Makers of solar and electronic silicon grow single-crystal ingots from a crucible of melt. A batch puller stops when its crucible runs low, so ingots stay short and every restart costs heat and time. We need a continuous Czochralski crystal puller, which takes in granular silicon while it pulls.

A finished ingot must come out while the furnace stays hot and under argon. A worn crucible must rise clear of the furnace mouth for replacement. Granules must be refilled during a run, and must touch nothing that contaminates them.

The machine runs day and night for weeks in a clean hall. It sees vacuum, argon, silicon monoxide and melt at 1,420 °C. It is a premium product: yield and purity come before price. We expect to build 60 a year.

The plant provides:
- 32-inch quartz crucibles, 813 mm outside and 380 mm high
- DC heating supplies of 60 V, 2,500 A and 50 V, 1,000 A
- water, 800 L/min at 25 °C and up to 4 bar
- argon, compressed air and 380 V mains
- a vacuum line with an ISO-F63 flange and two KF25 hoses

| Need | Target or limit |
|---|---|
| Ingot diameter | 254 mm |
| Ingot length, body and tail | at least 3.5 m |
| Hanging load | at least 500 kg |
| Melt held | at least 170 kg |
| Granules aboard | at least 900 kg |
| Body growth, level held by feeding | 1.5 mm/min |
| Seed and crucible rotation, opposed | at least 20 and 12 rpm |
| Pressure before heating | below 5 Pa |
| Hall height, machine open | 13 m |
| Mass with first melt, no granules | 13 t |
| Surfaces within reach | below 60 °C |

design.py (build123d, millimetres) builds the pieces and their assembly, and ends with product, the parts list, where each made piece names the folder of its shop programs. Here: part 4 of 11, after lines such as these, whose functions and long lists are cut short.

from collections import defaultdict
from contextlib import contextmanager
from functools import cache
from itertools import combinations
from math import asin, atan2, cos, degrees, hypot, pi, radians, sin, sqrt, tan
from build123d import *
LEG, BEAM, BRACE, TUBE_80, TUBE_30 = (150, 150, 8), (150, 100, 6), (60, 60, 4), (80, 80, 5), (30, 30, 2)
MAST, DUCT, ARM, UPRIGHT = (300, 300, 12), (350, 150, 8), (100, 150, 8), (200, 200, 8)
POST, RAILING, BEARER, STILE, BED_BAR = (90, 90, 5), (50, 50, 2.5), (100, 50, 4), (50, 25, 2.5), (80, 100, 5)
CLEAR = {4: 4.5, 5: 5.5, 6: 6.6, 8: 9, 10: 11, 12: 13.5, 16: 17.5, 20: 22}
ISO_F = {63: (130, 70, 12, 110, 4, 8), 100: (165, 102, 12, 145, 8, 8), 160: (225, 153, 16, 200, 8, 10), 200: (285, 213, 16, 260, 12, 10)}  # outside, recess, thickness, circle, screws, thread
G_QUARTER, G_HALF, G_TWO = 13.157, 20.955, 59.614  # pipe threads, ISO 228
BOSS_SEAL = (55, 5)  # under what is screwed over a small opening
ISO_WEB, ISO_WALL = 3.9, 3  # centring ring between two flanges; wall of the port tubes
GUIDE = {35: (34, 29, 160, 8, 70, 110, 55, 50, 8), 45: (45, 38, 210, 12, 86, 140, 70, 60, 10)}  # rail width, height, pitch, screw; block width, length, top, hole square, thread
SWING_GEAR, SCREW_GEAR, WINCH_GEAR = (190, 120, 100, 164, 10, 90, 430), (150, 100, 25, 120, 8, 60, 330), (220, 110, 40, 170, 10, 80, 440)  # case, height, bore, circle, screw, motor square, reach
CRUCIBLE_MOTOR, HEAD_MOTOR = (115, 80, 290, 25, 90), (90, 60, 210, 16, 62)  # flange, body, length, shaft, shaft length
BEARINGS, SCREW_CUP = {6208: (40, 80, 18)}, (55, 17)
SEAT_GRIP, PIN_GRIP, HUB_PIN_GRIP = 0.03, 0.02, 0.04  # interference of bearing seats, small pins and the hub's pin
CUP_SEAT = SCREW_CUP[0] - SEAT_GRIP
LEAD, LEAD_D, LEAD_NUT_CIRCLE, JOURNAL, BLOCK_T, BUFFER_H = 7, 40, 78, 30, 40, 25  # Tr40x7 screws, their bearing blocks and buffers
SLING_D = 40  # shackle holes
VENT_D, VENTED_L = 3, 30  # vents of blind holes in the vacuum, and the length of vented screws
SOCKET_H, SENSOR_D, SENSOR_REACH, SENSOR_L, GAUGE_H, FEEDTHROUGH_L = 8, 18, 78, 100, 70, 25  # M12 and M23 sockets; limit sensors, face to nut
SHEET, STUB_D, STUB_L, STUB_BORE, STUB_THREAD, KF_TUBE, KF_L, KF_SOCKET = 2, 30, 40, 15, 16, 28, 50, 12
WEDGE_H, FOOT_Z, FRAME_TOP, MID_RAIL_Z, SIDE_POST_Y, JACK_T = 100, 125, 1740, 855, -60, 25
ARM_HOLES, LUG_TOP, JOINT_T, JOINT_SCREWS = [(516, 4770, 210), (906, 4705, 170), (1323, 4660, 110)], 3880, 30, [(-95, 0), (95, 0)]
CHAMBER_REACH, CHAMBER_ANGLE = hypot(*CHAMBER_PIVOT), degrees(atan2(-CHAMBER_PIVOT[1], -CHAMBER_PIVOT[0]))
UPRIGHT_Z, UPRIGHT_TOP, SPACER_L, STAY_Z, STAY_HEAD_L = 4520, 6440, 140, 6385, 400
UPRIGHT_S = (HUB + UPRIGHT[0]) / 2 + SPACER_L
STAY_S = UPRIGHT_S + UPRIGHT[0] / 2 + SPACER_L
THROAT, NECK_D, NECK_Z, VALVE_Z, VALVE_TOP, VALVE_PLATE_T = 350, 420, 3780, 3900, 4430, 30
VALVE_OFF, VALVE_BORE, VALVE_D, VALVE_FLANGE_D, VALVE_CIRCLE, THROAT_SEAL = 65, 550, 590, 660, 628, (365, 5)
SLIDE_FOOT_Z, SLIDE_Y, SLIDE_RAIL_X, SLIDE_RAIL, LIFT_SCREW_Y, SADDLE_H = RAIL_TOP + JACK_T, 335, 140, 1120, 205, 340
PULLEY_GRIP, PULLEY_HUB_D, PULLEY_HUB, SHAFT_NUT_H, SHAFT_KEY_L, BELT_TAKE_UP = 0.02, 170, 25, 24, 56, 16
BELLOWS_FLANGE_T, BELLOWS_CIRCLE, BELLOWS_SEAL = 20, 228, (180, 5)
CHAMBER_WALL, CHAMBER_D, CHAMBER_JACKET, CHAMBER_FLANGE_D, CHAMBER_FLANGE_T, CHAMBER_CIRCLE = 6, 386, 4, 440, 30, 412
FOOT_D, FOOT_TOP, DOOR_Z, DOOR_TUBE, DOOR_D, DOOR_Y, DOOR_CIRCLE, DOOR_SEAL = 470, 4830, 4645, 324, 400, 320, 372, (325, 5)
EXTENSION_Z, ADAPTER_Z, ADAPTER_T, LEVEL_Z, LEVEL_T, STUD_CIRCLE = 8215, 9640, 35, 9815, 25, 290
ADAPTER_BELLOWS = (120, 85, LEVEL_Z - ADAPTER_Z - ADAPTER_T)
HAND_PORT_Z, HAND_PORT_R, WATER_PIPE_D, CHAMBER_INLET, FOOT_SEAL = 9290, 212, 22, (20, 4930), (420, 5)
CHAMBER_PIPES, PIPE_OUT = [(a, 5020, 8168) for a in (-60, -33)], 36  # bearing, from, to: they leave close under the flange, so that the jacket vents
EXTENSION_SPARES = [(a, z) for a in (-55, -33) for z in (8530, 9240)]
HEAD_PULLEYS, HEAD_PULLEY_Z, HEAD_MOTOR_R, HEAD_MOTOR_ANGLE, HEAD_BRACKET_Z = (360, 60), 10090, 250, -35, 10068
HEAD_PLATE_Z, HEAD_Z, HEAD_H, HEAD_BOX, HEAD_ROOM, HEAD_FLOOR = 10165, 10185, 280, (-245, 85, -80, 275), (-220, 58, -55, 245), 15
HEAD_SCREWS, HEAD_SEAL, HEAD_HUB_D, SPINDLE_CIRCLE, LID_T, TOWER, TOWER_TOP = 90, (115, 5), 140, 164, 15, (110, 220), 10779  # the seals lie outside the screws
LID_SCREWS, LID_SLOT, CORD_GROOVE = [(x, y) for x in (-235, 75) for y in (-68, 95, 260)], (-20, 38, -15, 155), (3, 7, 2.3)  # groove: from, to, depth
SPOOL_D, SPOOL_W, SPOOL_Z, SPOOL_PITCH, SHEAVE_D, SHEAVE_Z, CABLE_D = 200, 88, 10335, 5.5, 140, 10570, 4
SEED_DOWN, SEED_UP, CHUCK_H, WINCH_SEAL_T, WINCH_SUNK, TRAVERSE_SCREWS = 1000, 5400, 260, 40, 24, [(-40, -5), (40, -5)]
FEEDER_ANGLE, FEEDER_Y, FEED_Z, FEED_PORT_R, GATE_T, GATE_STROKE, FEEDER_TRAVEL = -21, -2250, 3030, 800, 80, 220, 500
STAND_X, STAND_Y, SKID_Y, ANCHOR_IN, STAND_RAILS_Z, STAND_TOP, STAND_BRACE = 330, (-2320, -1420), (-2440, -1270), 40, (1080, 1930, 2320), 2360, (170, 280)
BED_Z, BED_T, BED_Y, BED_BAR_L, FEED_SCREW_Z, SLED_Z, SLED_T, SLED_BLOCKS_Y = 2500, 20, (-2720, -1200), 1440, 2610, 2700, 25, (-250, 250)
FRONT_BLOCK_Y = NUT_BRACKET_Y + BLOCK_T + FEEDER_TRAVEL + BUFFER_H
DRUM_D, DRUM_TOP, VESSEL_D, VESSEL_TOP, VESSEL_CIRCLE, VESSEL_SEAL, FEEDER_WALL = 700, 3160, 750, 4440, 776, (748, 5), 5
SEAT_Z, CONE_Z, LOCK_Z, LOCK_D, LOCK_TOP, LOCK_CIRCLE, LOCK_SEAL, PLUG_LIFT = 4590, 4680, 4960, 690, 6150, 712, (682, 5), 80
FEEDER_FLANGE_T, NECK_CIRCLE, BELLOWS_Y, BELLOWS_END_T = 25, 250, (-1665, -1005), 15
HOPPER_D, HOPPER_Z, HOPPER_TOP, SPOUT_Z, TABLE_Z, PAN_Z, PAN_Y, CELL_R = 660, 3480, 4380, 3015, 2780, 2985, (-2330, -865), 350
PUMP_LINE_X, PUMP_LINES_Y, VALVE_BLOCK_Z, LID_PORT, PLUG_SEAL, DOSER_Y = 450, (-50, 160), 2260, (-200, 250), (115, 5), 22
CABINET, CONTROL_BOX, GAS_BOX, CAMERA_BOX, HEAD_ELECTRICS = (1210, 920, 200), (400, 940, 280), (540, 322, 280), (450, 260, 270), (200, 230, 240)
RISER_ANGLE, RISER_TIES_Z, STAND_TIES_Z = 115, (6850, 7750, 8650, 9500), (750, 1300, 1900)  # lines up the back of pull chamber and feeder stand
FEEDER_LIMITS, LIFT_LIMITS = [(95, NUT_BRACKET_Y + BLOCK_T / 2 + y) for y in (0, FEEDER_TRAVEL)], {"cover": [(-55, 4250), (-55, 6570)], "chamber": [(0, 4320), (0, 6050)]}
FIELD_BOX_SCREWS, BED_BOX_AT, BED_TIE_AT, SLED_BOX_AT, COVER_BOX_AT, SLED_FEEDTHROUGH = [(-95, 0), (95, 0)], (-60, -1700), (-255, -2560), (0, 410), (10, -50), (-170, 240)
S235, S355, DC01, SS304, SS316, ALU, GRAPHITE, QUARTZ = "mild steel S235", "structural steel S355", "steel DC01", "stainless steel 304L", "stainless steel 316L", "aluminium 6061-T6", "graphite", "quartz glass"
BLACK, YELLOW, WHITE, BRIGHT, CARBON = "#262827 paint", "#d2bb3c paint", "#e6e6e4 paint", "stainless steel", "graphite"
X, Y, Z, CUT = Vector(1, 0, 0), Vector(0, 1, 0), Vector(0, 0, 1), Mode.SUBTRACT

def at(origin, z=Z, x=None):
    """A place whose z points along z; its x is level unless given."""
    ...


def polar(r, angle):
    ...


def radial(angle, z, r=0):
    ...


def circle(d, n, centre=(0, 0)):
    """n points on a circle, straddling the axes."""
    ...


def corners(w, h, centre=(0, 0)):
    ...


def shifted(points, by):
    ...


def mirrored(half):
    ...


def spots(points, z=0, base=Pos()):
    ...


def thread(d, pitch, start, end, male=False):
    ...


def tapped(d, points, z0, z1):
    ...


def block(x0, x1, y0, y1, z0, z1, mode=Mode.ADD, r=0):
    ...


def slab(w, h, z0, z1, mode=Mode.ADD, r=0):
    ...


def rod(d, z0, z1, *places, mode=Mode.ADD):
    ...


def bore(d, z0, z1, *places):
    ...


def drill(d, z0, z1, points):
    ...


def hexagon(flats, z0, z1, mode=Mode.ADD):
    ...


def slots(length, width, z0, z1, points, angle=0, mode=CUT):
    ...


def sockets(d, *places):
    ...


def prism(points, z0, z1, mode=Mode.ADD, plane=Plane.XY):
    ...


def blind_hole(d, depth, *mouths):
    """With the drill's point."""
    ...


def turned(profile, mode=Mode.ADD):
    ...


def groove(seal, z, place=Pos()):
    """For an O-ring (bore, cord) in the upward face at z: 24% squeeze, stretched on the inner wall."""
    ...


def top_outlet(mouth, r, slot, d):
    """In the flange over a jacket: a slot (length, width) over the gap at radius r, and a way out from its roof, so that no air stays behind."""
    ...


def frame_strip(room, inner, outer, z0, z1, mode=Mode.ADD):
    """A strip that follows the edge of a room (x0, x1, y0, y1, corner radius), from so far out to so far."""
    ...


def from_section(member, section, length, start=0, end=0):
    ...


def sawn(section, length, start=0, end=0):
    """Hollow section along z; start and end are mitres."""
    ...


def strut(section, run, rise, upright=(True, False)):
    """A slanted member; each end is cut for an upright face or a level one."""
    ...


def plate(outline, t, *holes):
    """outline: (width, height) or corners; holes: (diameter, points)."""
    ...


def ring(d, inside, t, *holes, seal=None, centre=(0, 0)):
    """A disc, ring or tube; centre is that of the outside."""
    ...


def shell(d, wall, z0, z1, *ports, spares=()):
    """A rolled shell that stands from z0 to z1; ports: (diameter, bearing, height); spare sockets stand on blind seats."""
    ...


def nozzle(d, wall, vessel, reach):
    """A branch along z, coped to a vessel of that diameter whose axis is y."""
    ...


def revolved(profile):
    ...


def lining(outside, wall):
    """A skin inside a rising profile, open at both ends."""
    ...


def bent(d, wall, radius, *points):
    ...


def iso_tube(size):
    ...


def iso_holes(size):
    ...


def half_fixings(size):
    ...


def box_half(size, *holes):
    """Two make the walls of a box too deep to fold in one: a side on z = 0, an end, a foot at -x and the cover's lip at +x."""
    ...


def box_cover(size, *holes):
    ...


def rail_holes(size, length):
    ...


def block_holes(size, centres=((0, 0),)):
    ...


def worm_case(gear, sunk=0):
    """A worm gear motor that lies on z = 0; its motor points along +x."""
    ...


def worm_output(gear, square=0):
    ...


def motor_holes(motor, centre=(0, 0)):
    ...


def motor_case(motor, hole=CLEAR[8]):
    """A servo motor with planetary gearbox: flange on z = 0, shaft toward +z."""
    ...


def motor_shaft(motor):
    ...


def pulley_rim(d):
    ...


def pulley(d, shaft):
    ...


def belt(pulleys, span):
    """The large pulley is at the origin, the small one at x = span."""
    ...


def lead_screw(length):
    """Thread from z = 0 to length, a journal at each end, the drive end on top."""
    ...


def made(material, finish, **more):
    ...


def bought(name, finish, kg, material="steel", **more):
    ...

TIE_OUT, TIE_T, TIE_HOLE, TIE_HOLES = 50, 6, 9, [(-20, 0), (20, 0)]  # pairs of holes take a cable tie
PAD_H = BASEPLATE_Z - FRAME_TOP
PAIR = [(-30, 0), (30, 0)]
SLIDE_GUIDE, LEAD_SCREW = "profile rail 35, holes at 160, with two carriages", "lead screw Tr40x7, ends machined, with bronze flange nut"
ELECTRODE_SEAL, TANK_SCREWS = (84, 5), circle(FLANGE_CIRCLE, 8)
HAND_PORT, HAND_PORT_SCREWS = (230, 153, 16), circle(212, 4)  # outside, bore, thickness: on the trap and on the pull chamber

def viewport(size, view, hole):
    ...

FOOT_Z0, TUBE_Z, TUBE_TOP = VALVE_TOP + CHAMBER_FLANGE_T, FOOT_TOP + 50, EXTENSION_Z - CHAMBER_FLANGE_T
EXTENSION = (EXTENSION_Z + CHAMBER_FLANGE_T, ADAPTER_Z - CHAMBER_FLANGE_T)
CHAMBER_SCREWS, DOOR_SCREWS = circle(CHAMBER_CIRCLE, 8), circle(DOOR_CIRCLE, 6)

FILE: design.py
@made(SS304, WHITE, inside=BRIGHT)
def make_door_tube():
    return nozzle(DOOR_TUBE, 6, FOOT_D - 24, DOOR_Y - 20)


@made(SS304, WHITE, inside=BRIGHT)
def make_door_flange():
    return ring(DOOR_D, DOOR_TUBE - 12, 20, (10, DOOR_SCREWS), seal=DOOR_SEAL)


@made(SS304, WHITE)
def make_cleaning_door():
    with BuildPart() as p:
        turned([(0, 28), (70, 28, 150), (150, 0), (DOOR_D / 2, 0), (DOOR_D / 2, 16), (165, 16), (80, 44, 160), (0, 44)])
        drill(CLEAR[10], 0, 16, DOOR_SCREWS)
    return p.part


DOOR_LUG_T, DOOR_LUG_STEP, DOOR_LUG_SPAN, DOOR_PIN_D, DOOR_SCREW_TURNS, DOOR_OPEN = 12, 18, 60, 12, 28, 216
DOOR_HINGE = Pos(-DOOR_D / 2 - 28, DOOR_LUG_STEP - 16 - DOOR_Y, DOOR_Z)


@made(SS304, WHITE)
def make_door_lug():
    """Two on the door's face, two on the flange's back. The pin has play, so that the screws seat the door on its seal."""
    return plate([(-16, -16, 14), (16, -16, 14), (16, DOOR_LUG_STEP), (60, DOOR_LUG_STEP), (60, 36, 8), (-16, 36, 14)], DOOR_LUG_T, (DOOR_PIN_D + 0.2, [(0, 0)]))


@bought("clevis pin ISO 2341 A 12 x 100, A2", BRIGHT, 0.1, SS304)
def make_door_pin():
    return revolved([(0, -100), (DOOR_PIN_D / 2 - 1.5, -100), (DOOR_PIN_D / 2, -97), (DOOR_PIN_D / 2, 0), (10, 0), (10, 4), (0, 4)])


CHAMBER_ARM_R, STAY_R = CHAMBER_REACH - UPRIGHT_S - UPRIGHT[0] / 2 - 2 * JOINT_T, CHAMBER_REACH - STAY_S - 2 * JOINT_T


@made(SS304, WHITE)
def make_chamber_arm():
    with BuildPart() as p:
        add(sawn(ARM, CHAMBER_ARM_R))
        bore(FOOT_D, -ARM[1], ARM[1], at((0, 0, 0), Y))
    return p.part


@made(SS304, WHITE)
def make_stay_tube():
    return nozzle(42, 4, THROAT + 2 * CHAMBER_WALL, STAY_R - STAY_HEAD_L - PAD_H)


@made(SS304, BRIGHT)
def make_stay_head():
    return sawn(BEAM, STAY_HEAD_L)


@made(SS316, BRIGHT)
def make_chamber_shell():
    return shell(THROAT + 2 * CHAMBER_WALL, CHAMBER_WALL, TUBE_Z, TUBE_TOP)


@made(SS304, WHITE)
def make_chamber_jacket():
    return shell(CHAMBER_D, CHAMBER_JACKET, TUBE_Z, TUBE_TOP, (STUB_D, *CHAMBER_INLET), (42, CHAMBER_ANGLE + 180, STAY_Z), *[(WATER_PIPE_D, a, top) for a, _, top in CHAMBER_PIPES])


RETURN_DROP = CHAMBER_PIPES[0][1] - CHAMBER_PIPES[0][2]
RETURN_END = at((0, RETURN_DROP - 60, 96), Z - Y)


@made(SS304, WHITE)
def make_return_pipe():
    return bent(WATER_PIPE_D, 2, 33, (0, 0, 0), (0, 0, PIPE_OUT), (0, RETURN_DROP, PIPE_OUT), tuple(RETURN_END.position))


@made(SS304, BRIGHT)
def make_pipe_stay():
    """A comb for both return pipes."""
    r, (first, last) = CHAMBER_D / 2 - CHAMBER_JACKET + PIPE_OUT, (angle for angle, *_ in CHAMBER_PIPES)
    with BuildPart() as p:
        add(ring(2 * r - 4, CHAMBER_D, 10, (WATER_PIPE_D, [polar(r, first), polar(r, last)])))
        prism([(0, 0), polar(2 * r, first - 5), polar(2 * r, last + 5)], 0, 10, Mode.INTERSECT)
    return p.part


EXTENSION_MOUTH, EXTENSION_SLOT, EXTENSION_WAY = radial(90, 14, CHAMBER_FLANGE_D / 2), (24, 7), 10
CHAMBER_GAP_R = (THROAT / 2 + CHAMBER_WALL + CHAMBER_D / 2 - CHAMBER_JACKET) / 2


@made(SS304, WHITE, inside=BRIGHT)
def make_grooved_chamber_flange():
    """The extension's water comes in through the lower one, and leaves through the upper one."""
    with BuildPart() as p:
        add(ring(CHAMBER_FLANGE_D, THROAT, CHAMBER_FLANGE_T, (12, CHAMBER_SCREWS), seal=THROAT_SEAL))
        top_outlet(EXTENSION_MOUTH, CHAMBER_GAP_R, EXTENSION_SLOT, EXTENSION_WAY)
    return p.part


@made(SS304, WHITE, inside=BRIGHT)
def make_plain_chamber_flange():
    return ring(CHAMBER_FLANGE_D, THROAT, CHAMBER_FLANGE_T, (CLEAR[12], CHAMBER_SCREWS))


@made(SS316, BRIGHT)
def make_extension_shell():
    return shell(THROAT + 2 * CHAMBER_WALL, CHAMBER_WALL, *EXTENSION, (iso_tube(160), 0, HAND_PORT_Z))


@made(SS304, WHITE)
def make_extension_jacket():
    return shell(CHAMBER_D, CHAMBER_JACKET, *EXTENSION, (iso_tube(160), 0, HAND_PORT_Z), spares=EXTENSION_SPARES)


@made(SS304, BRIGHT)
def make_hand_port_flange():
    return ring(*HAND_PORT, (8, HAND_PORT_SCREWS), seal=BELLOWS_SEAL)


@made(SS304, WHITE, inside=BRIGHT)
def make_hand_port_tube():
    return nozzle(iso_tube(160), ISO_WALL, THROAT, HAND_PORT_R - HAND_PORT[2])


BLANK_RIM = [(74.5, -6), (76, -4), (76, 0), (112, 0), (112, 4), (HAND_PORT[0] / 2, 4), (HAND_PORT[0] / 2, HAND_PORT[2])]  # spigot and finger ledge


@made(SS304, BRIGHT)
def make_hand_port_blank():
    """A second one lies on the feeder's lock, and is lifted off to fill it; the vacuum holds it down."""
    with BuildPart() as p:
        turned([(0, BLANK_RIM[0][1]), *BLANK_RIM, (0, HAND_PORT[2])])
        drill(CLEAR[8], 0, HAND_PORT[2], HAND_PORT_SCREWS)
    return p.part


STUDS, ADAPTER_PORT_R = circle(STUD_CIRCLE, 6), 135
ADAPTER_INLET, ADAPTER_RELIEF = (Pos(*polar(ADAPTER_PORT_R, a), ADAPTER_T) for a in (120, 180))


@made(SS304, WHITE, inside=BRIGHT)
def make_adapter_base():
    with BuildPart() as p:
        add(ring(CHAMBER_FLANGE_D, 80, ADAPTER_T, (CLEAR[12], CHAMBER_SCREWS)))
        drill(20, 12, ADAPTER_T, STUDS)
        bore(10, -ADAPTER_T, 0, ADAPTER_INLET, ADAPTER_RELIEF)
        bore(G_HALF, -STUB_THREAD, 0, ADAPTER_INLET, ADAPTER_RELIEF)  # G1/2 for argon and for the blow-off valve
    return p.part


@made(SS316, BRIGHT)
def make_adapter_bellows():
    return ring(*ADAPTER_BELLOWS)


PILLAR_D, PILLAR_R, PILLAR_ANGLES = 40, 150, (-22, 22)
PILLAR_SLOTS = [polar(PILLAR_R, a) for a in PILLAR_ANGLES]
MOTOR_PILLARS = [polar(PILLAR_R, HEAD_MOTOR_ANGLE + a) for a in PILLAR_ANGLES]


@made(SS304, BRIGHT)
def make_levelling_plate():
    return ring(350, 45, LEVEL_T, (CLEAR[20], STUDS), (10, circle(SPINDLE_CIRCLE, 4)), (CLEAR[12], MOTOR_PILLARS), seal=ELECTRODE_SEAL)


# ======== Seed head

HEAD_SPINDLE, SPINDLE_Z = "magnetic-fluid hollow shaft feedthrough, bore 40, flanged rotor, 12 kN axial, with 12-way slip ring 250 V 10 A", LEVEL_Z + LEVEL_T
ROTOR_H, SLIP_RING_SOCKETS, ROTOR_LEAD = HEAD_PULLEY_Z - SPINDLE_Z, [radial(RISER_ANGLE, z, 62.5) for z in (170, 120)], (35, -94)


@bought(HEAD_SPINDLE, BRIGHT, 14, SS304)
def make_head_seal_case():
    with BuildPart() as p:
        rod(190, 0, 15)
        rod(125, 15, ROTOR_H - 35)
        add(Rot(0, 0, 180) * bent(28, 3, 45, (55, 0, 165), (115, 0, 165), (115, 0, 50)))  # water elbow
        for d, place in zip((23, 12), SLIP_RING_SOCKETS):
            sockets(d, place)
        bore(70.1, 0, ROTOR_H)
        bore(90.1, 24.95, ROTOR_H - 59.95)
        drill(CLEAR[10], 0, 15, circle(SPINDLE_CIRCLE, 4))
    return p.part


@bought(HEAD_SPINDLE, BRIGHT, 8, SS304, threads=tapped(8, circle(HEAD_SCREWS, 4), ROTOR_H, ROTOR_H - 22))
def make_head_seal_rotor():
    with BuildPart() as p:
        turned([(20, 5), (35, 5), (35, 25), (45, 25), (45, ROTOR_H - 60), (35, ROTOR_H - 60), (35, ROTOR_H - 28), (HEAD_HUB_D / 2, ROTOR_H - 28), (HEAD_HUB_D / 2, ROTOR_H), (20, ROTOR_H)])
        block(ROTOR_LEAD[0] - 12, ROTOR_LEAD[0] + 12, ROTOR_LEAD[1] - 12, -25, ROTOR_H - 26, ROTOR_H - 2, r=10)  # outlet of the slip ring's cables
        groove(HEAD_SEAL, ROTOR_H)
        drill(8, ROTOR_H - 22, ROTOR_H, circle(HEAD_SCREWS, 4))
        bore(VENT_D, 0, HEAD_SCREWS / 2, *[radial(a, ROTOR_H - 20) for a in range(45, 360, 90)])
    return p.part

@made(ALU, BLACK)
def make_head_pulley():
    h = HEAD_PLATE_Z - HEAD_PULLEY_Z
    with BuildPart() as p:
        pulley_rim(HEAD_PULLEYS[0])
        rod(HEAD_HUB_D, 0, h)
        bore(40, 0, h)
        drill(22, 0, h, [ROTOR_LEAD])
        groove(HEAD_SEAL, h)
        drill(CLEAR[8], 0, h, circle(HEAD_SCREWS, 4))
    return p.part


@made("steel C45", "blackened steel")
def make_head_motor_pulley():
    return pulley(HEAD_PULLEYS[1], HEAD_MOTOR[3])


@bought("ribbed belt 8PK1250", "black rubber", 0.2, "rubber CR")
def make_head_belt():
    return belt(HEAD_PULLEYS, HEAD_MOTOR_R)


HEAD_DRIVE = "AC servo motor 400 W 230 V with planetary gearbox 20:1, 23 N m"


@bought(HEAD_DRIVE, "#8c8e8e paint", 3.2, "aluminium and steel")
def make_head_motor_case():
    return motor_case(HEAD_MOTOR)


@bought(HEAD_DRIVE, "steel", 0.3)
def make_head_motor_shaft():
    return motor_shaft(HEAD_MOTOR)


@made(SS304, BRIGHT)
def make_motor_pillar():
    h = HEAD_BRACKET_Z - SPINDLE_Z
    with BuildPart() as p:
        rod(PILLAR_D, 0, h)
        bore(12, 0, 30)
        bore(8, h - 27, h)
    return p.part


@made(SS304, BRIGHT)
def make_head_motor_plate():
    """Slides on its pillars to take the belt on and to tension it."""
    t, motor = 12, (HEAD_MOTOR_R, 0)
    with BuildPart() as p:
        add(plate([(120, -75, 10), (HEAD_MOTOR_R + 48, -48, 10), (HEAD_MOTOR_R + 48, 48, 10), (120, 75, 10)], t, (HEAD_MOTOR[1], [motor]), (8, motor_holes(HEAD_MOTOR, motor))))
        slots(CLEAR[8] + BELT_TAKE_UP, CLEAR[8], 0, t, PILLAR_SLOTS)
    return p.part


@made(ALU, "aluminium")
def make_head_plate():
    return ring(560, 40, HEAD_Z - HEAD_PLATE_Z, (CLEAR[8], circle(HEAD_SCREWS, 4)), (22, [ROTOR_LEAD]), seal=HEAD_SEAL, centre=(60, 40))


ELECTRICS_AT, ELECTRICS_FIXINGS, HEAD_FIELD_BOX, HEAD_FEEDTHROUGH = (30, 10340), half_fixings(HEAD_ELECTRICS), Pos(-22, 0) * Rot(0, 0, 90), Pos(32, 70)
ELECTRICS_PLACE, HEAD_OPENING, TOWER_OPENING = at((HEAD_BOX[1], *ELECTRICS_AT), X), (*HEAD_ROOM, 20), (14 - TOWER[0] / 2, TOWER[0] / 2 - 14, 14 - TOWER[1] / 2, TOWER[1] / 2 - 14, 22)


WINCH_SHAFT_D, BEARING_D, BEARING_W = BEARINGS[6208]
WINCH_SEAT = (BEARING_D - SEAT_GRIP, BEARING_W), (BEARING_D - 10, BEARING_W + 2)  # two bearings 6208 in line; depths in the rear wall


@made(ALU, BLACK, inside="aluminium")
def make_head_housing():
    front = at((-SPOOL_D / 2, HEAD_BOX[2], SPOOL_Z - HEAD_Z), -Y)
    side = Pos(0, 0, -HEAD_Z) * ELECTRICS_PLACE
    with BuildPart() as p:
        block(*HEAD_BOX, 0, HEAD_H, r=10)
        block(*HEAD_ROOM, HEAD_FLOOR, HEAD_H, CUT, 20)
        bore(40, 0, HEAD_FLOOR)
        drill(CLEAR[8], 0, HEAD_FLOOR, circle(HEAD_SCREWS, 4))
        drill(8, 3, HEAD_FLOOR, [(x - SPOOL_D / 2, y) for x, y in TRAVERSE_SCREWS])
        drill(8, HEAD_H - 25, HEAD_H, LID_SCREWS)
        for d, depth in WINCH_SEAT:
            bore(d, HEAD_BOX[2] - HEAD_ROOM[3] - depth, 0, front)
        bore(WINCH_GEAR[4], -16, 0, *spots(circle(WINCH_GEAR[3], 4), 0, front))
        bore(8, -20, 0, *spots(ELECTRICS_FIXINGS, 0, side))
        bore(5, -12, 0, *spots(FIELD_BOX_SCREWS, 0, side * HEAD_FIELD_BOX))
        bore(G_HALF, -30, 0, side * HEAD_FEEDTHROUGH)  # G1/2
        frame_strip(HEAD_OPENING, *CORD_GROOVE[:2], HEAD_H - CORD_GROOVE[2], HEAD_H, CUT)
    return p.part


def cord_seal(room):
    """As squeezed in its groove."""
    inner, outer, depth = CORD_GROOVE
    with BuildPart() as p:
        frame_strip(room, inner, outer - 0.9, -depth, 0)
    return p.part


@bought("O-ring 368 x 3, laid in a square groove", "black rubber", 0.015, "rubber FKM")
def make_head_lid_seal():
    return cord_seal(HEAD_OPENING)


@bought("O-ring 168 x 3, laid in an oblong groove", "black rubber", 0.007, "rubber FKM")
def make_tower_seal():
    return cord_seal(TOWER_OPENING)


@made("PEEK", "#b9a98c plastic")
def make_cable_guide():
    """Centres the seed cable; the head is pumped through the holes round it."""
    with BuildPart() as p:
        turned([(3, 0), (20.04, 0), (20.04, HEAD_FLOOR), (26, HEAD_FLOOR), (26, HEAD_FLOOR + 5), (3, HEAD_FLOOR + 5)])
        drill(8, 0, HEAD_FLOOR + 5, circle(24, 4))
    return p.part


# Along the winch, z runs forward from the housing's front face
WINCH_REAR, SPOOL_MID = HEAD_BOX[2] - HEAD_ROOM[3], HEAD_BOX[2] - SHEAVE_D + 14
WINCH_SQUARE, WINCH_SPIGOT = 32, 5  # across the flats of the shaft's drive end; the seal's spigot
SPLINE, SPLINE_TRACKS, SPLINE_BALL, SPLINE_END = "stainless ball spline 40 with keyed nut 70 x 90, 850 N m, vacuum grease, drive end square", circle(WINCH_SHAFT_D, 3), 6, -150
SPLINE_NUT_D, SPLINE_NUT, SPLINE_KEY = 70, (-56, 34), (12, -38, 22)  # along the spool: from, to; width, from, to
SPOOL_KEYWAY = (0, SPLINE_NUT_D / 2 + 9, -SPLINE_KEY[0] / 2, SPLINE_KEY[0] / 2)
SPOOL_FLANGE, SPOOL_RUN_OUT, SPOOL_NECK_D, SPOOL_END, SPOOL_BORE = (8, 4), 7, 60, 161, 42  # flange: height, thickness
ROPE_GROOVE, SPOOL_TURNS = (2.4, 1.5, 60), 13  # floor, depth, angle; with the seed at its lowest, two turns stay on the spool
TRAVERSE_Y, TRAVERSE_W, TRAVERSE_FOOT, TRAVERSE_H = (20, 50), 98, 20, SPOOL_Z - HEAD_Z - HEAD_FLOOR


@bought(SPLINE, BRIGHT, 4.8, "stainless steel 440C")
def make_winch_shaft():
    with BuildPart() as p:
        rod(WINCH_SHAFT_D, WINCH_REAR - BEARING_W, WINCH_SEAL_T)
        drill(SPLINE_BALL + 0.1, WINCH_REAR - BEARING_W, SPLINE_END, SPLINE_TRACKS)
        slab(WINCH_SQUARE, WINCH_SQUARE, WINCH_SEAL_T, WINCH_SEAL_T + WINCH_GEAR[1], r=7)
    return p.part


@bought(SPLINE, BRIGHT, 1.1, "stainless steel 440C")
def make_spline_nut():
    """The spool rolls along the shaft on it, under the crystal's whole torque."""
    w, *along = SPLINE_KEY
    with BuildPart() as p:
        rod(SPLINE_NUT_D, *SPLINE_NUT)
        block(0, SPLINE_NUT_D / 2 + 3.5, -w / 2, w / 2, *along)
        bore(WINCH_SHAFT_D + 0.1, *SPLINE_NUT)
        rod(SPLINE_BALL, *SPLINE_NUT, *spots(SPLINE_TRACKS))  # rows of balls
    return p.part


def spool_profile():
    """The drum has a run-out for the rope groove beside each flange."""
    r, a, (high, t) = (SPOOL_D - CABLE_D) / 2, SPOOL_W / 2, SPOOL_FLANGE
    half = [(r + ROPE_GROOVE[1], a - t - SPOOL_RUN_OUT), (r - 0.5, a - t - SPOOL_RUN_OUT), (r - 0.5, a - t), (r + high, a - t), (r + high, a)]
    return [*[(u, -z) for u, z in half[::-1]], *half, (SPOOL_NECK_D / 2, a), (SPOOL_NECK_D / 2, SPOOL_END)]


@made("stainless steel 304", BRIGHT, threads=[thread(SPOOL_NECK_D, SPOOL_PITCH, (0, 0, SPOOL_W / 2 + 10), (0, 0, SPOOL_END), True)])
def make_spool():
    """Its neck's thread has the pitch of the rope groove, so the cable always leaves under the sheave."""
    r, a, first, (floor, deep, angle) = (SPOOL_D - CABLE_D) / 2, SPOOL_W / 2, -SPOOL_TURNS * SPOOL_PITCH / 2, ROPE_GROOVE
    mouth = floor / 2 + (deep + 0.3) * tan(radians(angle / 2))
    with BuildPart() as one_turn:
        with BuildLine() as path:
            Helix(SPOOL_PITCH, SPOOL_PITCH, r)
        with BuildSketch(Plane.XZ):
            Polygon((r, -floor / 2), (r + deep + 0.3, -mouth), (r + deep + 0.3, mouth), (r, floor / 2), align=None)
        sweep(path=path.wire(), is_frenet=True)
    with BuildPart() as p:
        turned([(0, -a), *spool_profile(), (0, SPOOL_END)])
        for k in range(SPOOL_TURNS):
            with Locations((0, 0, first + k * SPOOL_PITCH)):
                add(one_turn.part, mode=CUT)
        bore(SPOOL_BORE, -a, SPOOL_END)
        bore(SPLINE_NUT_D - SEAT_GRIP, -a, SPLINE_NUT[1])
        block(*SPOOL_KEYWAY, -a, SPLINE_KEY[2] + 2, CUT, 5)
        bore(CABLE_D + 0.5, -a, SPOOL_FLANGE[1] - a, Pos(SPOOL_D / 2 + 0.5, 0))  # the cable's end is swaged behind this hole
    return p.part


@made("bronze CuSn12", "bronze", threads=[thread(SPOOL_NECK_D, SPOOL_PITCH, *[(0, y, TRAVERSE_H) for y in TRAVERSE_Y])])
def make_traverse_nut():
    (a, b), toe, top = TRAVERSE_Y, HEAD_ROOM[2] + 5, TRAVERSE_H + 45
    with BuildPart() as p:
        prism([(toe, 0), (b, 0), (b, top), (a, top), (a, TRAVERSE_FOOT, 12), (toe, TRAVERSE_FOOT)], -TRAVERSE_W / 2, TRAVERSE_W / 2, plane=Plane.YZ)
        bore(SPOOL_NECK_D, a, b, at((0, 0, TRAVERSE_H), Y))
        drill(CLEAR[8], 0, TRAVERSE_FOOT, TRAVERSE_SCREWS)
    return p.part


@bought("magnetic-fluid shaft seal cartridge, bore 40, spigot 80", "aluminium", 4, SS304)
def make_winch_seal():
    """Its spigot centres it in the front bearing's seat, and touches only the outer ring."""
    with BuildPart() as p:
        add(ring(200, WINCH_SHAFT_D + 0.2, WINCH_SEAL_T, (CLEAR[WINCH_GEAR[4]], circle(WINCH_GEAR[3], 4)), seal=HEAD_SEAL))
        rod(WINCH_SEAT[0][0] - 0.04, WINCH_SEAL_T, WINCH_SEAL_T + WINCH_SPIGOT)
        bore(WINCH_SEAT[1][0], WINCH_SEAL_T, WINCH_SEAL_T + WINCH_SPIGOT)
    return p.part


WINCH_DRIVE = "servo worm gear motor 750 W 230 V with brake and encoder, gearbox 2400:1, 900 N m, square bore 32"


@bought(WINCH_DRIVE, BLACK, 26, "cast iron")
def make_winch_drive_case():
    return worm_case(WINCH_GEAR, WINCH_SUNK)


@bought(WINCH_DRIVE, "steel", 2)
def make_winch_drive_output():
    return worm_output(WINCH_GEAR, WINCH_SQUARE)


@made(ALU, BLACK, inside="aluminium")
def make_head_lid():
    with BuildPart() as p:
        block(*HEAD_BOX, 0, LID_T, r=10)
        block(*LID_SLOT, 0, LID_T, CUT, 10)
        drill(CLEAR[8], 0, LID_T, LID_SCREWS)
    return p.part


TOWER_Z, TOWER_SCREWS = HEAD_Z + HEAD_H + LID_T, corners(TOWER[0] - 20, TOWER[1] - 20)


@made(ALU, BLACK, inside="aluminium")
def make_sheave_tower():
    h = TOWER_TOP - TOWER_Z
    with BuildPart() as p:
        slab(*TOWER, 0, h, r=6)
        block(*TOWER_OPENING[:4], 0, h, CUT, TOWER_OPENING[4])
        frame_strip(TOWER_OPENING, *CORD_GROOVE[:2], h - CORD_GROOVE[2], h, CUT)
        drill(8, h - 25, h, TOWER_SCREWS)
    return p.part


@made(ALU, BLACK)
def make_tower_cap():
    """An O-ring between cap and load cell seals the cell's screw."""
    with BuildPart() as p:
        slab(*TOWER, 0, LID_T, r=6)
        drill(CLEAR[8], 0, LID_T, TOWER_SCREWS)
        bore(CLEAR[12], 0, LID_T)
        groove(BOSS_SEAL, 0, at((0, 0, 0), -Z))
    return p.part


CELL_D, CELL_H, CELL_THREAD, SHEAVE_W, SHEAVE_RIM = 76, 100, 23, 24, 6
FORK_W, FORK_H, FORK_DROP, FORK_GAP, FORK_BRIDGE, FORK_CORNER = 60, TOWER_TOP - CELL_H - SHEAVE_Z, 35, SHEAVE_W + 4, 18, 5


@bought("round digital S-beam load cell 2000 kg, vacuum rated, CANopen, 24 V", BRIGHT, 3, threads=tapped(12, [(0, 0)], 0, CELL_THREAD) + tapped(12, [(0, 0)], CELL_H, CELL_H - CELL_THREAD))
def make_crystal_load_cell():
    with BuildPart() as p:
        rod(CELL_D, 0, CELL_H)
        block(-CELL_D, CELL_D, -CELL_D, 20, 26, 32, CUT)
        block(-CELL_D, CELL_D, -20, CELL_D, CELL_H - 32, CELL_H - 26, CUT)
        bore(12, 0, CELL_THREAD, Pos(), Pos(0, 0, CELL_H - CELL_THREAD))
        bore(VENT_D, CELL_THREAD, 26)
    return p.part


@made("stainless steel 304", BRIGHT)
def make_sheave_fork():
    with BuildPart() as p:
        slab(FORK_W, FORK_W, -FORK_DROP, FORK_H)
        prism(mirrored([(FORK_GAP / 2, -FORK_DROP), (FORK_GAP / 2, FORK_H - FORK_BRIDGE, FORK_CORNER)]), -FORK_W, FORK_W, CUT, Plane.XZ)
        bore(WINCH_SHAFT_D - SEAT_GRIP, -FORK_W / 2, FORK_W / 2, at((0, 0, 0), X))
        bore(CLEAR[12], FORK_H - FORK_BRIDGE, FORK_H)
    return p.part


@bought("hardened stainless dowel pin 40 x 60", "steel", 0.59)
def make_sheave_pin():
    return ring(WINCH_SHAFT_D, 0, FORK_W)


@made("stainless steel 304", BRIGHT)
def make_sheave():
    r, a, seat = (SHEAVE_D - CABLE_D) / 2, SHEAVE_W / 2, (BEARING_D - SEAT_GRIP) / 2  # bearing 6208
    rim = [(r, CABLE_D / 2), (r + SHEAVE_RIM, CABLE_D / 2 + 3), (r + SHEAVE_RIM, a)]
    return revolved([(seat - 4, -a), *[(u, -z) for u, z in rim[::-1]], *rim, (seat, a), (seat, -BEARING_W / 2), (seat - 4, -BEARING_W / 2)])


HEAD_BOX_HOLE = at((0, -60, 0), -Z)


@made(DC01, BLACK)
def make_head_box():
    return box_half(HEAD_ELECTRICS, (25, HEAD_BOX_HOLE))


@made(DC01, BLACK)
def make_head_box_cover():
    return box_cover(HEAD_ELECTRICS)


# ======== Feeder stand and slide

STAND_LEGS, STAND_FOOT_Z = [(x, y) for y in STAND_Y for x in (-STAND_X, STAND_X)], TUBE_80[1]


@made(S235, BLACK)
def make_stand_skid():
    """An M16 floor anchor at each end holds the stand against the feed bellows' pull of 4.9 kN, which lifts each rear one with 3.5 kN."""
    length, a, wall = SKID_Y[1] - SKID_Y[0], TUBE_80[1] / 2, TUBE_80[2]
    tube = sawn(TUBE_80, length)
    with BuildPart() as p:
        add(tube)
        for d, side in ((CLEAR[16], -1), (40, 1)):  # the anchor's nut is reached through the upper wall
            bore(d, -wall, 0, *[at((0, side * a, z), Y * side) for z in (ANCHOR_IN, length - ANCHOR_IN)])
    return from_section(p.part, *tube.saw_list)


@made(S235, BLACK)
def make_stand_leg():
    return sawn(TUBE_80, STAND_TOP - STAND_FOOT_Z)


@made(S235, BLACK)
def make_stand_long_rail():
    return sawn(TUBE_80, STAND_Y[1] - STAND_Y[0] - TUBE_80[0])


@made(S235, BLACK)
def make_stand_cross_rail():
    return sawn(TUBE_80, 2 * STAND_X - TUBE_80[0])


@made(S235, BLACK)
def make_stand_brace():
    return strut(TUBE_30, *STAND_BRACE, (False, True))


@made(S235, BLACK)
def make_jack_plate():
    """It also caps tubes, and seats the crucible slide."""
    return plate(TUBE_80[:2], JACK_T, (20, [(0, 0)]))


FEED_BLOCKS_Y, FEED_RAIL_Y, FEED_RAIL_Z = (BED_Y[0] + BLOCK_T, FRONT_BLOCK_Y), FEEDER_Y + (FEEDER_TRAVEL - SLIDE_RAIL) / 2, SLED_Z - GUIDE[35][6]
FEED_BLOCK_SCREWS = [(x, y - FEEDER_Y) for x in (-55, 55) for y in (BED_Y[0] + BLOCK_T / 2, FRONT_BLOCK_Y + BLOCK_T / 2)]


BED_END_X, RAIL_STOP, APRON_X, APRON_L = 265, (80, 100, 60), -140, 125  # the bed runs out under the gearbox as an apron


@made(S235, BLACK)
def make_feeder_bed():
    rear, front = (y - FEEDER_Y for y in BED_Y)
    return plate([(-380, rear, 20), (APRON_X, rear), (APRON_X, rear - APRON_L, 20), (380, rear - APRON_L, 20), (380, front), (-380, front)], BED_T, (CLEAR[20], [(x - 75 * x / STAND_X, y - FEEDER_Y) for x, y in STAND_LEGS]), (CLEAR[12], FEED_BLOCK_SCREWS),
                 (SENSOR_D, shifted(FEEDER_LIMITS, (0, -FEEDER_Y))), (5, shifted(FIELD_BOX_SCREWS, (BED_BOX_AT[0], BED_BOX_AT[1] - FEEDER_Y))), (SLING_D, [(x, y) for x in (-170, 170) for y in (rear + 130, front - 60)]),
                 (TIE_HOLE, shifted(TIE_HOLES, (BED_TIE_AT[0], BED_TIE_AT[1] - FEEDER_Y))))


@made(S235, BLACK)
def make_bed_bar():
    return sawn(BED_BAR, BED_BAR_L)


@made(SS304, BRIGHT)
def make_rail_stop():
    """Keeps the sled on its rails while the nut is off."""
    return plate(RAIL_STOP[:2], RAIL_STOP[2])


@made(S235, BLACK)
def make_bed_rail_pad():
    return plate([(-25, 0), (25, 0), (25, SLIDE_RAIL), (-25, SLIDE_RAIL)], FEED_RAIL_Z - BED_Z - BED_T - BED_BAR[1], (8, rail_holes(35, SLIDE_RAIL)))


@bought(LEAD_SCREW, "steel", 5.5)
def make_feed_screw():
    return lead_screw(FEED_BLOCKS_Y[1] - FEED_BLOCKS_Y[0])


@made(S235, BLACK)
def make_feed_bearing_block():
    """z = 0 is the face toward the nut."""
    foot = BED_Z + BED_T - FEED_SCREW_Z
    with BuildPart() as p:
        block(-70, 70, foot, 80, -BLOCK_T, 0)
        bore(46, -BLOCK_T, 0)
        bore(CUP_SEAT, -SCREW_CUP[1], 0)
        drill(8, -BLOCK_T, 0, [(0, 64), *circle(SCREW_GEAR[3], 4)])
        bore(12, 0, 26, *[at((x, foot, -BLOCK_T / 2), Y) for x in (-55, 55)])
    return p.part


@made(SS304, BRIGHT)
def make_nut_bracket():
    ear = BED_Z + SENSOR_REACH + 3 - FEED_SCREW_Z  # passes over the limit sensors
    return plate(mirrored([(55, -55, 20), (60, ear), (110, ear), (110, SLED_Z - FEED_SCREW_Z)]), BLOCK_T, (60.2, [(0, 0)]), (8, circle(LEAD_NUT_CIRCLE, 4)))


# ======== Feeder vessels

SLED_BLOCKS, DRUM_Z = [(x, y) for x in (-STAND_X, STAND_X) for y in SLED_BLOCKS_Y], SLED_Z + SLED_T
SPOUT_REACH, SIGHT_REACH, DRUM_LINE_Z, NECK_SCREWS = BELLOWS_Y[0] - BELLOWS_END_T - FEEDER_Y, 392, 2830, circle(NECK_CIRCLE, 4)


@made(SS304, WHITE)
def make_feeder_sled():
    return plate([(-390, -410, 20), (390, -410, 20), (390, 360, 20), (190, 360, 20), (190, 570), (-190, 570), (-190, 360, 20), (-390, 360, 20)], SLED_T, (CLEAR[8], block_holes(35, SLED_BLOCKS)),
                 (5, shifted(FIELD_BOX_SCREWS, SLED_BOX_AT)), (G_HALF, [SLED_FEEDTHROUGH]))


@made(SS304, WHITE, inside=BRIGHT)
def make_feeder_drum():
    with BuildPart() as p:
        add(shell(DRUM_D, FEEDER_WALL, DRUM_Z, DRUM_TOP, *[(iso_tube(200), a, FEED_Z) for a in (-90, 90)]))
        bore(38, 0, DRUM_D, at((0, 10, DRUM_LINE_Z - DRUM_Z), X))
    return p.part


@made(SS304, BLACK, inside=BRIGHT)
def make_spout_nozzle():
    return nozzle(iso_tube(200), ISO_WALL, DRUM_D - 2 * FEEDER_WALL, SPOUT_REACH)


@made(SS304, BRIGHT)
def make_sight_flange():
    return ring(*ISO_F[200][:3], (10, iso_holes(200)))  # ISO-F200, tapped


@bought("vacuum viewport ISO-F200, borosilicate", BRIGHT, 7, SS304)
def make_sight_frame():
    return viewport(200, 185, CLEAR[10])


@bought("vacuum viewport ISO-F200, borosilicate", "#55585a glass", 0.8, "glass")
def make_sight_glass():
    return ring(195, 0, 12)


SUPPORT_T, SUPPORT_TOP, DOCKING_STUD_H = 40, 160, 170
DOCKING_STUDS = [at((x, SUPPORT_TOP, SUPPORT_T / 2), Y) for x in (-80, 80)]


@made(SS304, BRIGHT)
def make_nozzle_support():
    with BuildPart() as p:
        add(plate(mirrored([(180, DRUM_Z - FEED_Z), (180, 110), (110, SUPPORT_TOP)]), SUPPORT_T, (iso_tube(200), [(0, 0)])))
        bore(20, -56, 0, *DOCKING_STUDS)
    return p.part


@made(SS304, WHITE, inside=BRIGHT)
def make_step_ring():
    return ring(VESSEL_D, 660, 20)


@made(SS304, WHITE, inside=BRIGHT)
def make_feeder_shell():
    return shell(VESSEL_D, FEEDER_WALL, DRUM_TOP + 20, VESSEL_TOP - FEEDER_FLANGE_T)


@made(SS304, WHITE, inside=BRIGHT)
def make_feeder_flange():
    return ring(800, VESSEL_D - 2 * FEEDER_WALL, FEEDER_FLANGE_T, (10, circle(VESSEL_CIRCLE, 8)), seal=VESSEL_SEAL)


@made(SS304, WHITE, inside=BRIGHT)
def make_feeder_lid():
    return ring(800, 150, FEEDER_FLANGE_T, (CLEAR[10], circle(VESSEL_CIRCLE, 8)), (24, [LID_PORT]))


@made(SS304, BRIGHT)
def make_feeder_neck():
    h = SEAT_Z - VESSEL_TOP - FEEDER_FLANGE_T
    with BuildPart() as p:
        turned([(75, 0), (150, 0), (150, 20), (100, 20), (100, h - 20), (140, h - 20), (140, h), (75, h)])
        groove(BELLOWS_SEAL, h)
        drill(CLEAR[12], h - 20, h, NECK_SCREWS)
    return p.part


SEAT_R, SEAT_SLOPE, SEAT_LAND, SEAT_H, PLUG_FACE_H, PLUG_SEAL_Z = 55, 60, 3, 40, 30, 12  # the cone is too steep for granules to lie on


def on_seat(z):
    return SEAT_R + z / tan(radians(SEAT_SLOPE)), z


PLUG_SEAT = [(on_seat(SEAT_LAND)[0], 0), (140, 0), (140, CONE_Z - SEAT_Z), (130, CONE_Z - SEAT_Z), on_seat(SEAT_H), on_seat(SEAT_LAND)]


@made(SS304, BLACK, inside=BRIGHT)
def make_plug_seat():
    """Once the lock is welded, it is coated with diamond-like carbon where the granules pass."""
    with BuildPart() as p:
        turned(PLUG_SEAT)
        drill(12, 0, 26, NECK_SCREWS)
    return p.part


@made(SS304, WHITE, inside=BRIGHT)
def make_lock_cone():
    return revolved([(134, 0), (140, 0), (LOCK_D / 2, LOCK_Z - CONE_Z), (LOCK_D / 2 - 6, LOCK_Z - CONE_Z)])


@made(SS304, WHITE, inside=BRIGHT)
def make_lock_shell():
    return shell(LOCK_D, FEEDER_WALL, LOCK_Z, LOCK_TOP - FEEDER_FLANGE_T)


LINING, LOCK_LINER_D = 3, 675  # the granules lie on clean polymer, not on steel
LOCK_LINER = [tuple(Vector(PLUG_SEAT[4]) * 0.9 + Vector(PLUG_SEAT[3]) * 0.1)[:2], PLUG_SEAT[3], (LOCK_LINER_D / 2, LOCK_Z - SEAT_Z - 1, 20), (LOCK_LINER_D / 2, LOCK_TOP - SEAT_Z - 8)]


@made("HDPE", "white plastic")
def make_lock_liner():
    """Stands on the seat's upper cone; the room behind it is pumped past its top edge."""
    return lining(LOCK_LINER, LINING)


@made(SS304, WHITE, inside=BRIGHT)
def make_lock_flange():
    return ring(732, LOCK_LINER_D + 1, FEEDER_FLANGE_T, (8, circle(LOCK_CIRCLE, 6)), seal=LOCK_SEAL)


PLUG_SCREWS, HOOD_SCREWS, HOOD_ANGLE, LOCK_LID_TOP, CHARGING_AT = corners(89, 89), [(-105, 0), (105, 0)], 50, LOCK_TOP + 22, Pos(*polar(205, 140))
LOCK_LINE_D, LOCK_LINE_AT, LINE_FLANGE, LINE_FLANGE_T, LINE_SCREWS = 48, (170, PUMP_LINES_Y[0]), 80, 10, [(-31, -31), (31, 31)]


@made(SS304, "#77797a paint", inside=BRIGHT)
def make_lock_lid():
    with BuildPart() as p:
        add(ring(732, 26, 22, (CLEAR[8], circle(LOCK_CIRCLE, 6)), (44, [LOCK_LINE_AT])))
        drill(8, 9, 22, shifted(LINE_SCREWS, LOCK_LINE_AT))
        drill(10, 7.5, 22, PLUG_SCREWS)
        groove(BOSS_SEAL, 22)
        bore(HAND_PORT[1], 0, 22, CHARGING_AT)
        groove(BELLOWS_SEAL, 22, CHARGING_AT)
        bore(5, 11, 22, *spots(HOOD_SCREWS, 0, Rot(0, 0, HOOD_ANGLE)))
    return p.part


PLUG_DRIVE = "compact air cylinder 100 x 80 with vacuum rod seal, pilot valve 24 V and end switches"
PLUG_SOCKET, PLUG_AIR_PORT = (at((20, -57.5, z), -Y) for z in (60, 30))


@bought(PLUG_DRIVE, BLACK, 3.5, "aluminium and steel")
def make_plug_cylinder():
    with BuildPart() as p:
        slab(115, 115, 0, 165, r=10)
        sockets(12, PLUG_SOCKET, PLUG_AIR_PORT)
        bore(25.1, 0, 25)
        bore(100.1, 25, 65 + PLUG_LIFT)
        drill(CLEAR[10], 0, 165, PLUG_SCREWS)
        drill(17, 128, 165, PLUG_SCREWS)
    return p.part


@bought(PLUG_DRIVE, "chrome", 1.2, threads=[thread(16, 1.5, (0, 0, -110), (0, 0, -140), True)])
def make_plug_cylinder_rod():
    return revolved([(0, -140), (8, -140), (8, -110), (12.5, -110), (12.5, 25), (50, 25), (50, 65), (0, 65)])


PLUG_H, PLUG_GROOVE_R, PLUG_GROOVE_Z, PLUG_GROOVE_W = 120, PLUG_SEAL[0] / 2 + 0.3, PLUG_SEAL_Z - 0.5, 6
PLUG = [(0, 0), on_seat(0), on_seat(PLUG_FACE_H), (on_seat(PLUG_FACE_H)[0], 42), (18, PLUG_H - 35), (18, PLUG_H), (0, PLUG_H)]
STEM_L = LOCK_LID_TOP - 110 - SEAT_Z - PLUG_H
PLUG_STEM = [(0, -28), (8, -28), (8, 0), (12.5, 0), (12.5, STEM_L), (8, STEM_L), (8, STEM_L - 36), (0, STEM_L - 36)]


@made(SS316, CARBON, threads=[thread(16, 2, (0, 0, 0), (0, 0, -28), True), thread(16, 1.5, (0, 0, STEM_L), (0, 0, STEM_L - 36))])
def make_plug_stem():
    """Plasma-sprayed with pure silicon, as it stands in the granules."""
    with BuildPart() as p:
        turned(PLUG_STEM)
        bore(VENT_D, 0, 12.5, radial(0, STEM_L - 33))
    return p.part


@made("PVDF", "white plastic", threads=[thread(16, 2, (0, 0, PLUG_H), (0, 0, PLUG_H - 34))])
def make_lock_plug():
    """Its O-ring lies under its rim, out of the stream; it shuts once the lock has run empty."""
    with BuildPart() as p:
        turned(PLUG)
        turned([(PLUG_GROOVE_R + out, PLUG_GROOVE_Z + side * PLUG_GROOVE_W / 2) for out, side in ((0, -1), (10, -1), (10, 1), (0, 1))], CUT)
        bore(16, PLUG_H - 34, PLUG_H)
        bore(VENT_D, 0, 18, radial(0, PLUG_H - 31))
    return p.part


HOOD = (85, 215, 67, 120, 3)  # half its room, height, inside radius, half its feet, sheet


@made(SS304, BRIGHT)
def make_cylinder_hood():
    a, h, r, foot, t = HOOD
    with BuildPart() as p:
        prism(mirrored([(a, h - t, r), (a, 0, 2 * t), (foot, 0), (foot, t), (a + t, t, t), (a + t, h, r + t)]), -50, 50, plane=Plane.XZ)
        drill(CLEAR[5], 0, t, HOOD_SCREWS)
    return p.part


@made(SS304, WHITE, inside=BRIGHT)
def make_lock_pump_line():
    """Flanged at both ends, it comes off before the feeder is opened."""
    return bent(LOCK_LINE_D, 2, 72, (LOCK_LINE_AT[0], 0, 0), (LOCK_LINE_AT[0], 0, 85), (PUMP_LINE_X, 0, 85), (PUMP_LINE_X, 0, VALVE_BLOCK_Z - LOCK_LID_TOP))


@made(SS304, BRIGHT)
def make_line_flange():
    with BuildPart() as p:
        slab(LINE_FLANGE, LINE_FLANGE, 0, LINE_FLANGE_T, r=8)
        bore(LOCK_LINE_D, 0, LINE_FLANGE_T)
        groove(BOSS_SEAL, 0, at((0, 0, 0), -Z))
        drill(CLEAR[8], 0, LINE_FLANGE_T, LINE_SCREWS)
    return p.part


@made(SS304, WHITE, inside=BRIGHT)
def make_drum_pump_line():
    y, top = 10 - PUMP_LINES_Y[1], DRUM_LINE_Z - VALVE_BLOCK_Z
    return bent(38, 2, 57, (0, 0, 0), (0, 0, 125), (0, y, 125 - y), (0, y, top), (DRUM_D / 2 - 8 - PUMP_LINE_X, y, top))


PUMP_BLOCK_Y = sum(PUMP_LINES_Y) / 2
LOCK_WAY_Y = PUMP_LINES_Y[0] - PUMP_BLOCK_Y
BACKFILL_PORT = at((45, LOCK_WAY_Y, -28), X)


@made(SS304, BRIGHT)
def make_pump_block():
    """Each line drops to the valve on its end face, which opens it to the pump port in the middle."""
    with BuildPart() as p:
        slab(90, 290, -100, 0)
        bore(24, -145, 145, at((0, 0, -70), Y))
        blind_hole(24, 60, at((45, 0, -70), X))
        for side in (-1, 1):
            blind_hole(24, 43, Pos(0, side * (PUMP_LINES_Y[1] - PUMP_BLOCK_Y)))
            blind_hole(24, 55, at((0, side * 145, -28), Y * side))
            bore(8, -18, 0, *spots(PAIR, 0, at((0, side * 145, -50), Y * side)))
        drill(8, -13, 0, shifted(LINE_SCREWS, (0, LOCK_WAY_Y)))
        bore(12, -45, 0, BACKFILL_PORT)
        bore(G_HALF, -STUB_THREAD, 0, BACKFILL_PORT)  # G1/2
    return p.part


BACKFILL_SOCKET, BACKFILL_INLET = (at((0, 22, z), Y) for z in (70, 35))


@bought("argon back-fill valve with absolute pressure gauge 0.1 to 1100 mbar, G1/2 with bonded seal, CANopen, 24 V 5 W", "aluminium", 0.6, "aluminium and steel", threads=[thread(G_HALF, 1.814, (0, 0, 0), (0, 0, -12), True)])
def make_lock_vent_valve():
    """Fills the lock to air pressure, which frees the charging lid, and tells when it is pumped down for the plug to open."""
    with BuildPart() as p:
        rod(G_HALF, -12, 0)
        hexagon(27, 0, 15)
        slab(44, 44, 15, 90, r=6)
        sockets(12, BACKFILL_SOCKET, BACKFILL_INLET)
        bore(10, -12, 35)  # up to its seat
    return p.part


PUMP_SOCKET, PUMP_AIR_PORT = Pos(0, 20, 85), Pos(0, -20, 85)


@bought("block-mounted vacuum valve DN25, air driven, pilot valve 24 V", "aluminium", 1.2, "aluminium and steel")
def make_pump_valve():
    with BuildPart() as p:
        slab(84, 96, 0, 20, r=8)
        slab(44, 80, 20, 85, r=12)
        sockets(12, PUMP_SOCKET, PUMP_AIR_PORT)
        slab(24, 66, 0, 12, CUT, 11)
        drill(CLEAR[8], 0, 20, PAIR)
    return p.part


# ======== Weighed hopper and pan

CELL_BEARINGS, BUTTON_D, BUTTON_SLOT = (30, 150, 270), 16, (22, 16.3, 8)  # slot: length, width, depth
CELLS = [polar(CELL_R, a) for a in CELL_BEARINGS]
HANGERS, HANGER_R = (0, 130, 230), 220


@made(SS304, BRIGHT)
def make_cell_lug():
    return plate([(-16, -20), (19.4, -20), (19.4, 20), (-16, 20)], 25, (8, [(0, 0)]))


@bought("digital button load cell 500 kg, stud M8, vacuum rated, CANopen, 24 V", BRIGHT, 0.15, threads=[thread(8, 1.25, (0, 0, 0), (0, 0, -14), True)])
def make_hopper_load_cell():
    r, top = BUTTON_D / 2, 25 + BUTTON_SLOT[2]
    return revolved([(0, -14), (4, -14), (4, 0), (15, 0), (15, 23), (r, 23), (r, top, 3), (0, top)])


@made(SS316, BRIGHT)
def make_hopper_rim():
    """The cells' buttons stand in three radial slots, which centre the hopper and keep it from turning without taking any of its weight."""
    length, width, depth = BUTTON_SLOT
    with BuildPart() as p:
        add(ring(734, HOPPER_D - 6, 15))
        for cell, angle in zip(CELLS, CELL_BEARINGS):
            slots(length, width, 0, depth, [cell], angle)
    return p.part


@made(SS316, BRIGHT)
def make_hopper_shell():
    return shell(HOPPER_D, 3, HOPPER_Z, HOPPER_TOP)


FUNNEL_Z, SPOUT_L = SPOUT_Z + 30, 100  # the steel ends over the heap
HOPPER_CONE = [(30, 0), (30, SPOUT_L), (HOPPER_D / 2, HOPPER_Z - FUNNEL_Z)]
FUNNEL = [(27, 0), (27, SPOUT_L + 1), (HOPPER_D / 2 - 4, HOPPER_Z - FUNNEL_Z)]  # its inside


def on_funnel(r):
    (r0, z0), (r1, z1) = FUNNEL[1:]
    return r, z0 + (r - r0) * (z1 - z0) / (r1 - r0)


HOPPER_LINER = [(26.5, SPOUT_Z - FUNNEL_Z), on_funnel(26.5), (*on_funnel(HOPPER_D / 2 - 6), 20), (HOPPER_D / 2 - 6, HOPPER_TOP + 15 - FUNNEL_Z)]

@made(SS316, BRIGHT)
def make_hopper_cone():
    return revolved(HOPPER_CONE + FUNNEL[::-1])


@made("HDPE", "white plastic")
def make_hopper_liner():
    """Its spout ends deep in the pan, where the heap chokes it."""
    return lining(HOPPER_LINER, LINING)
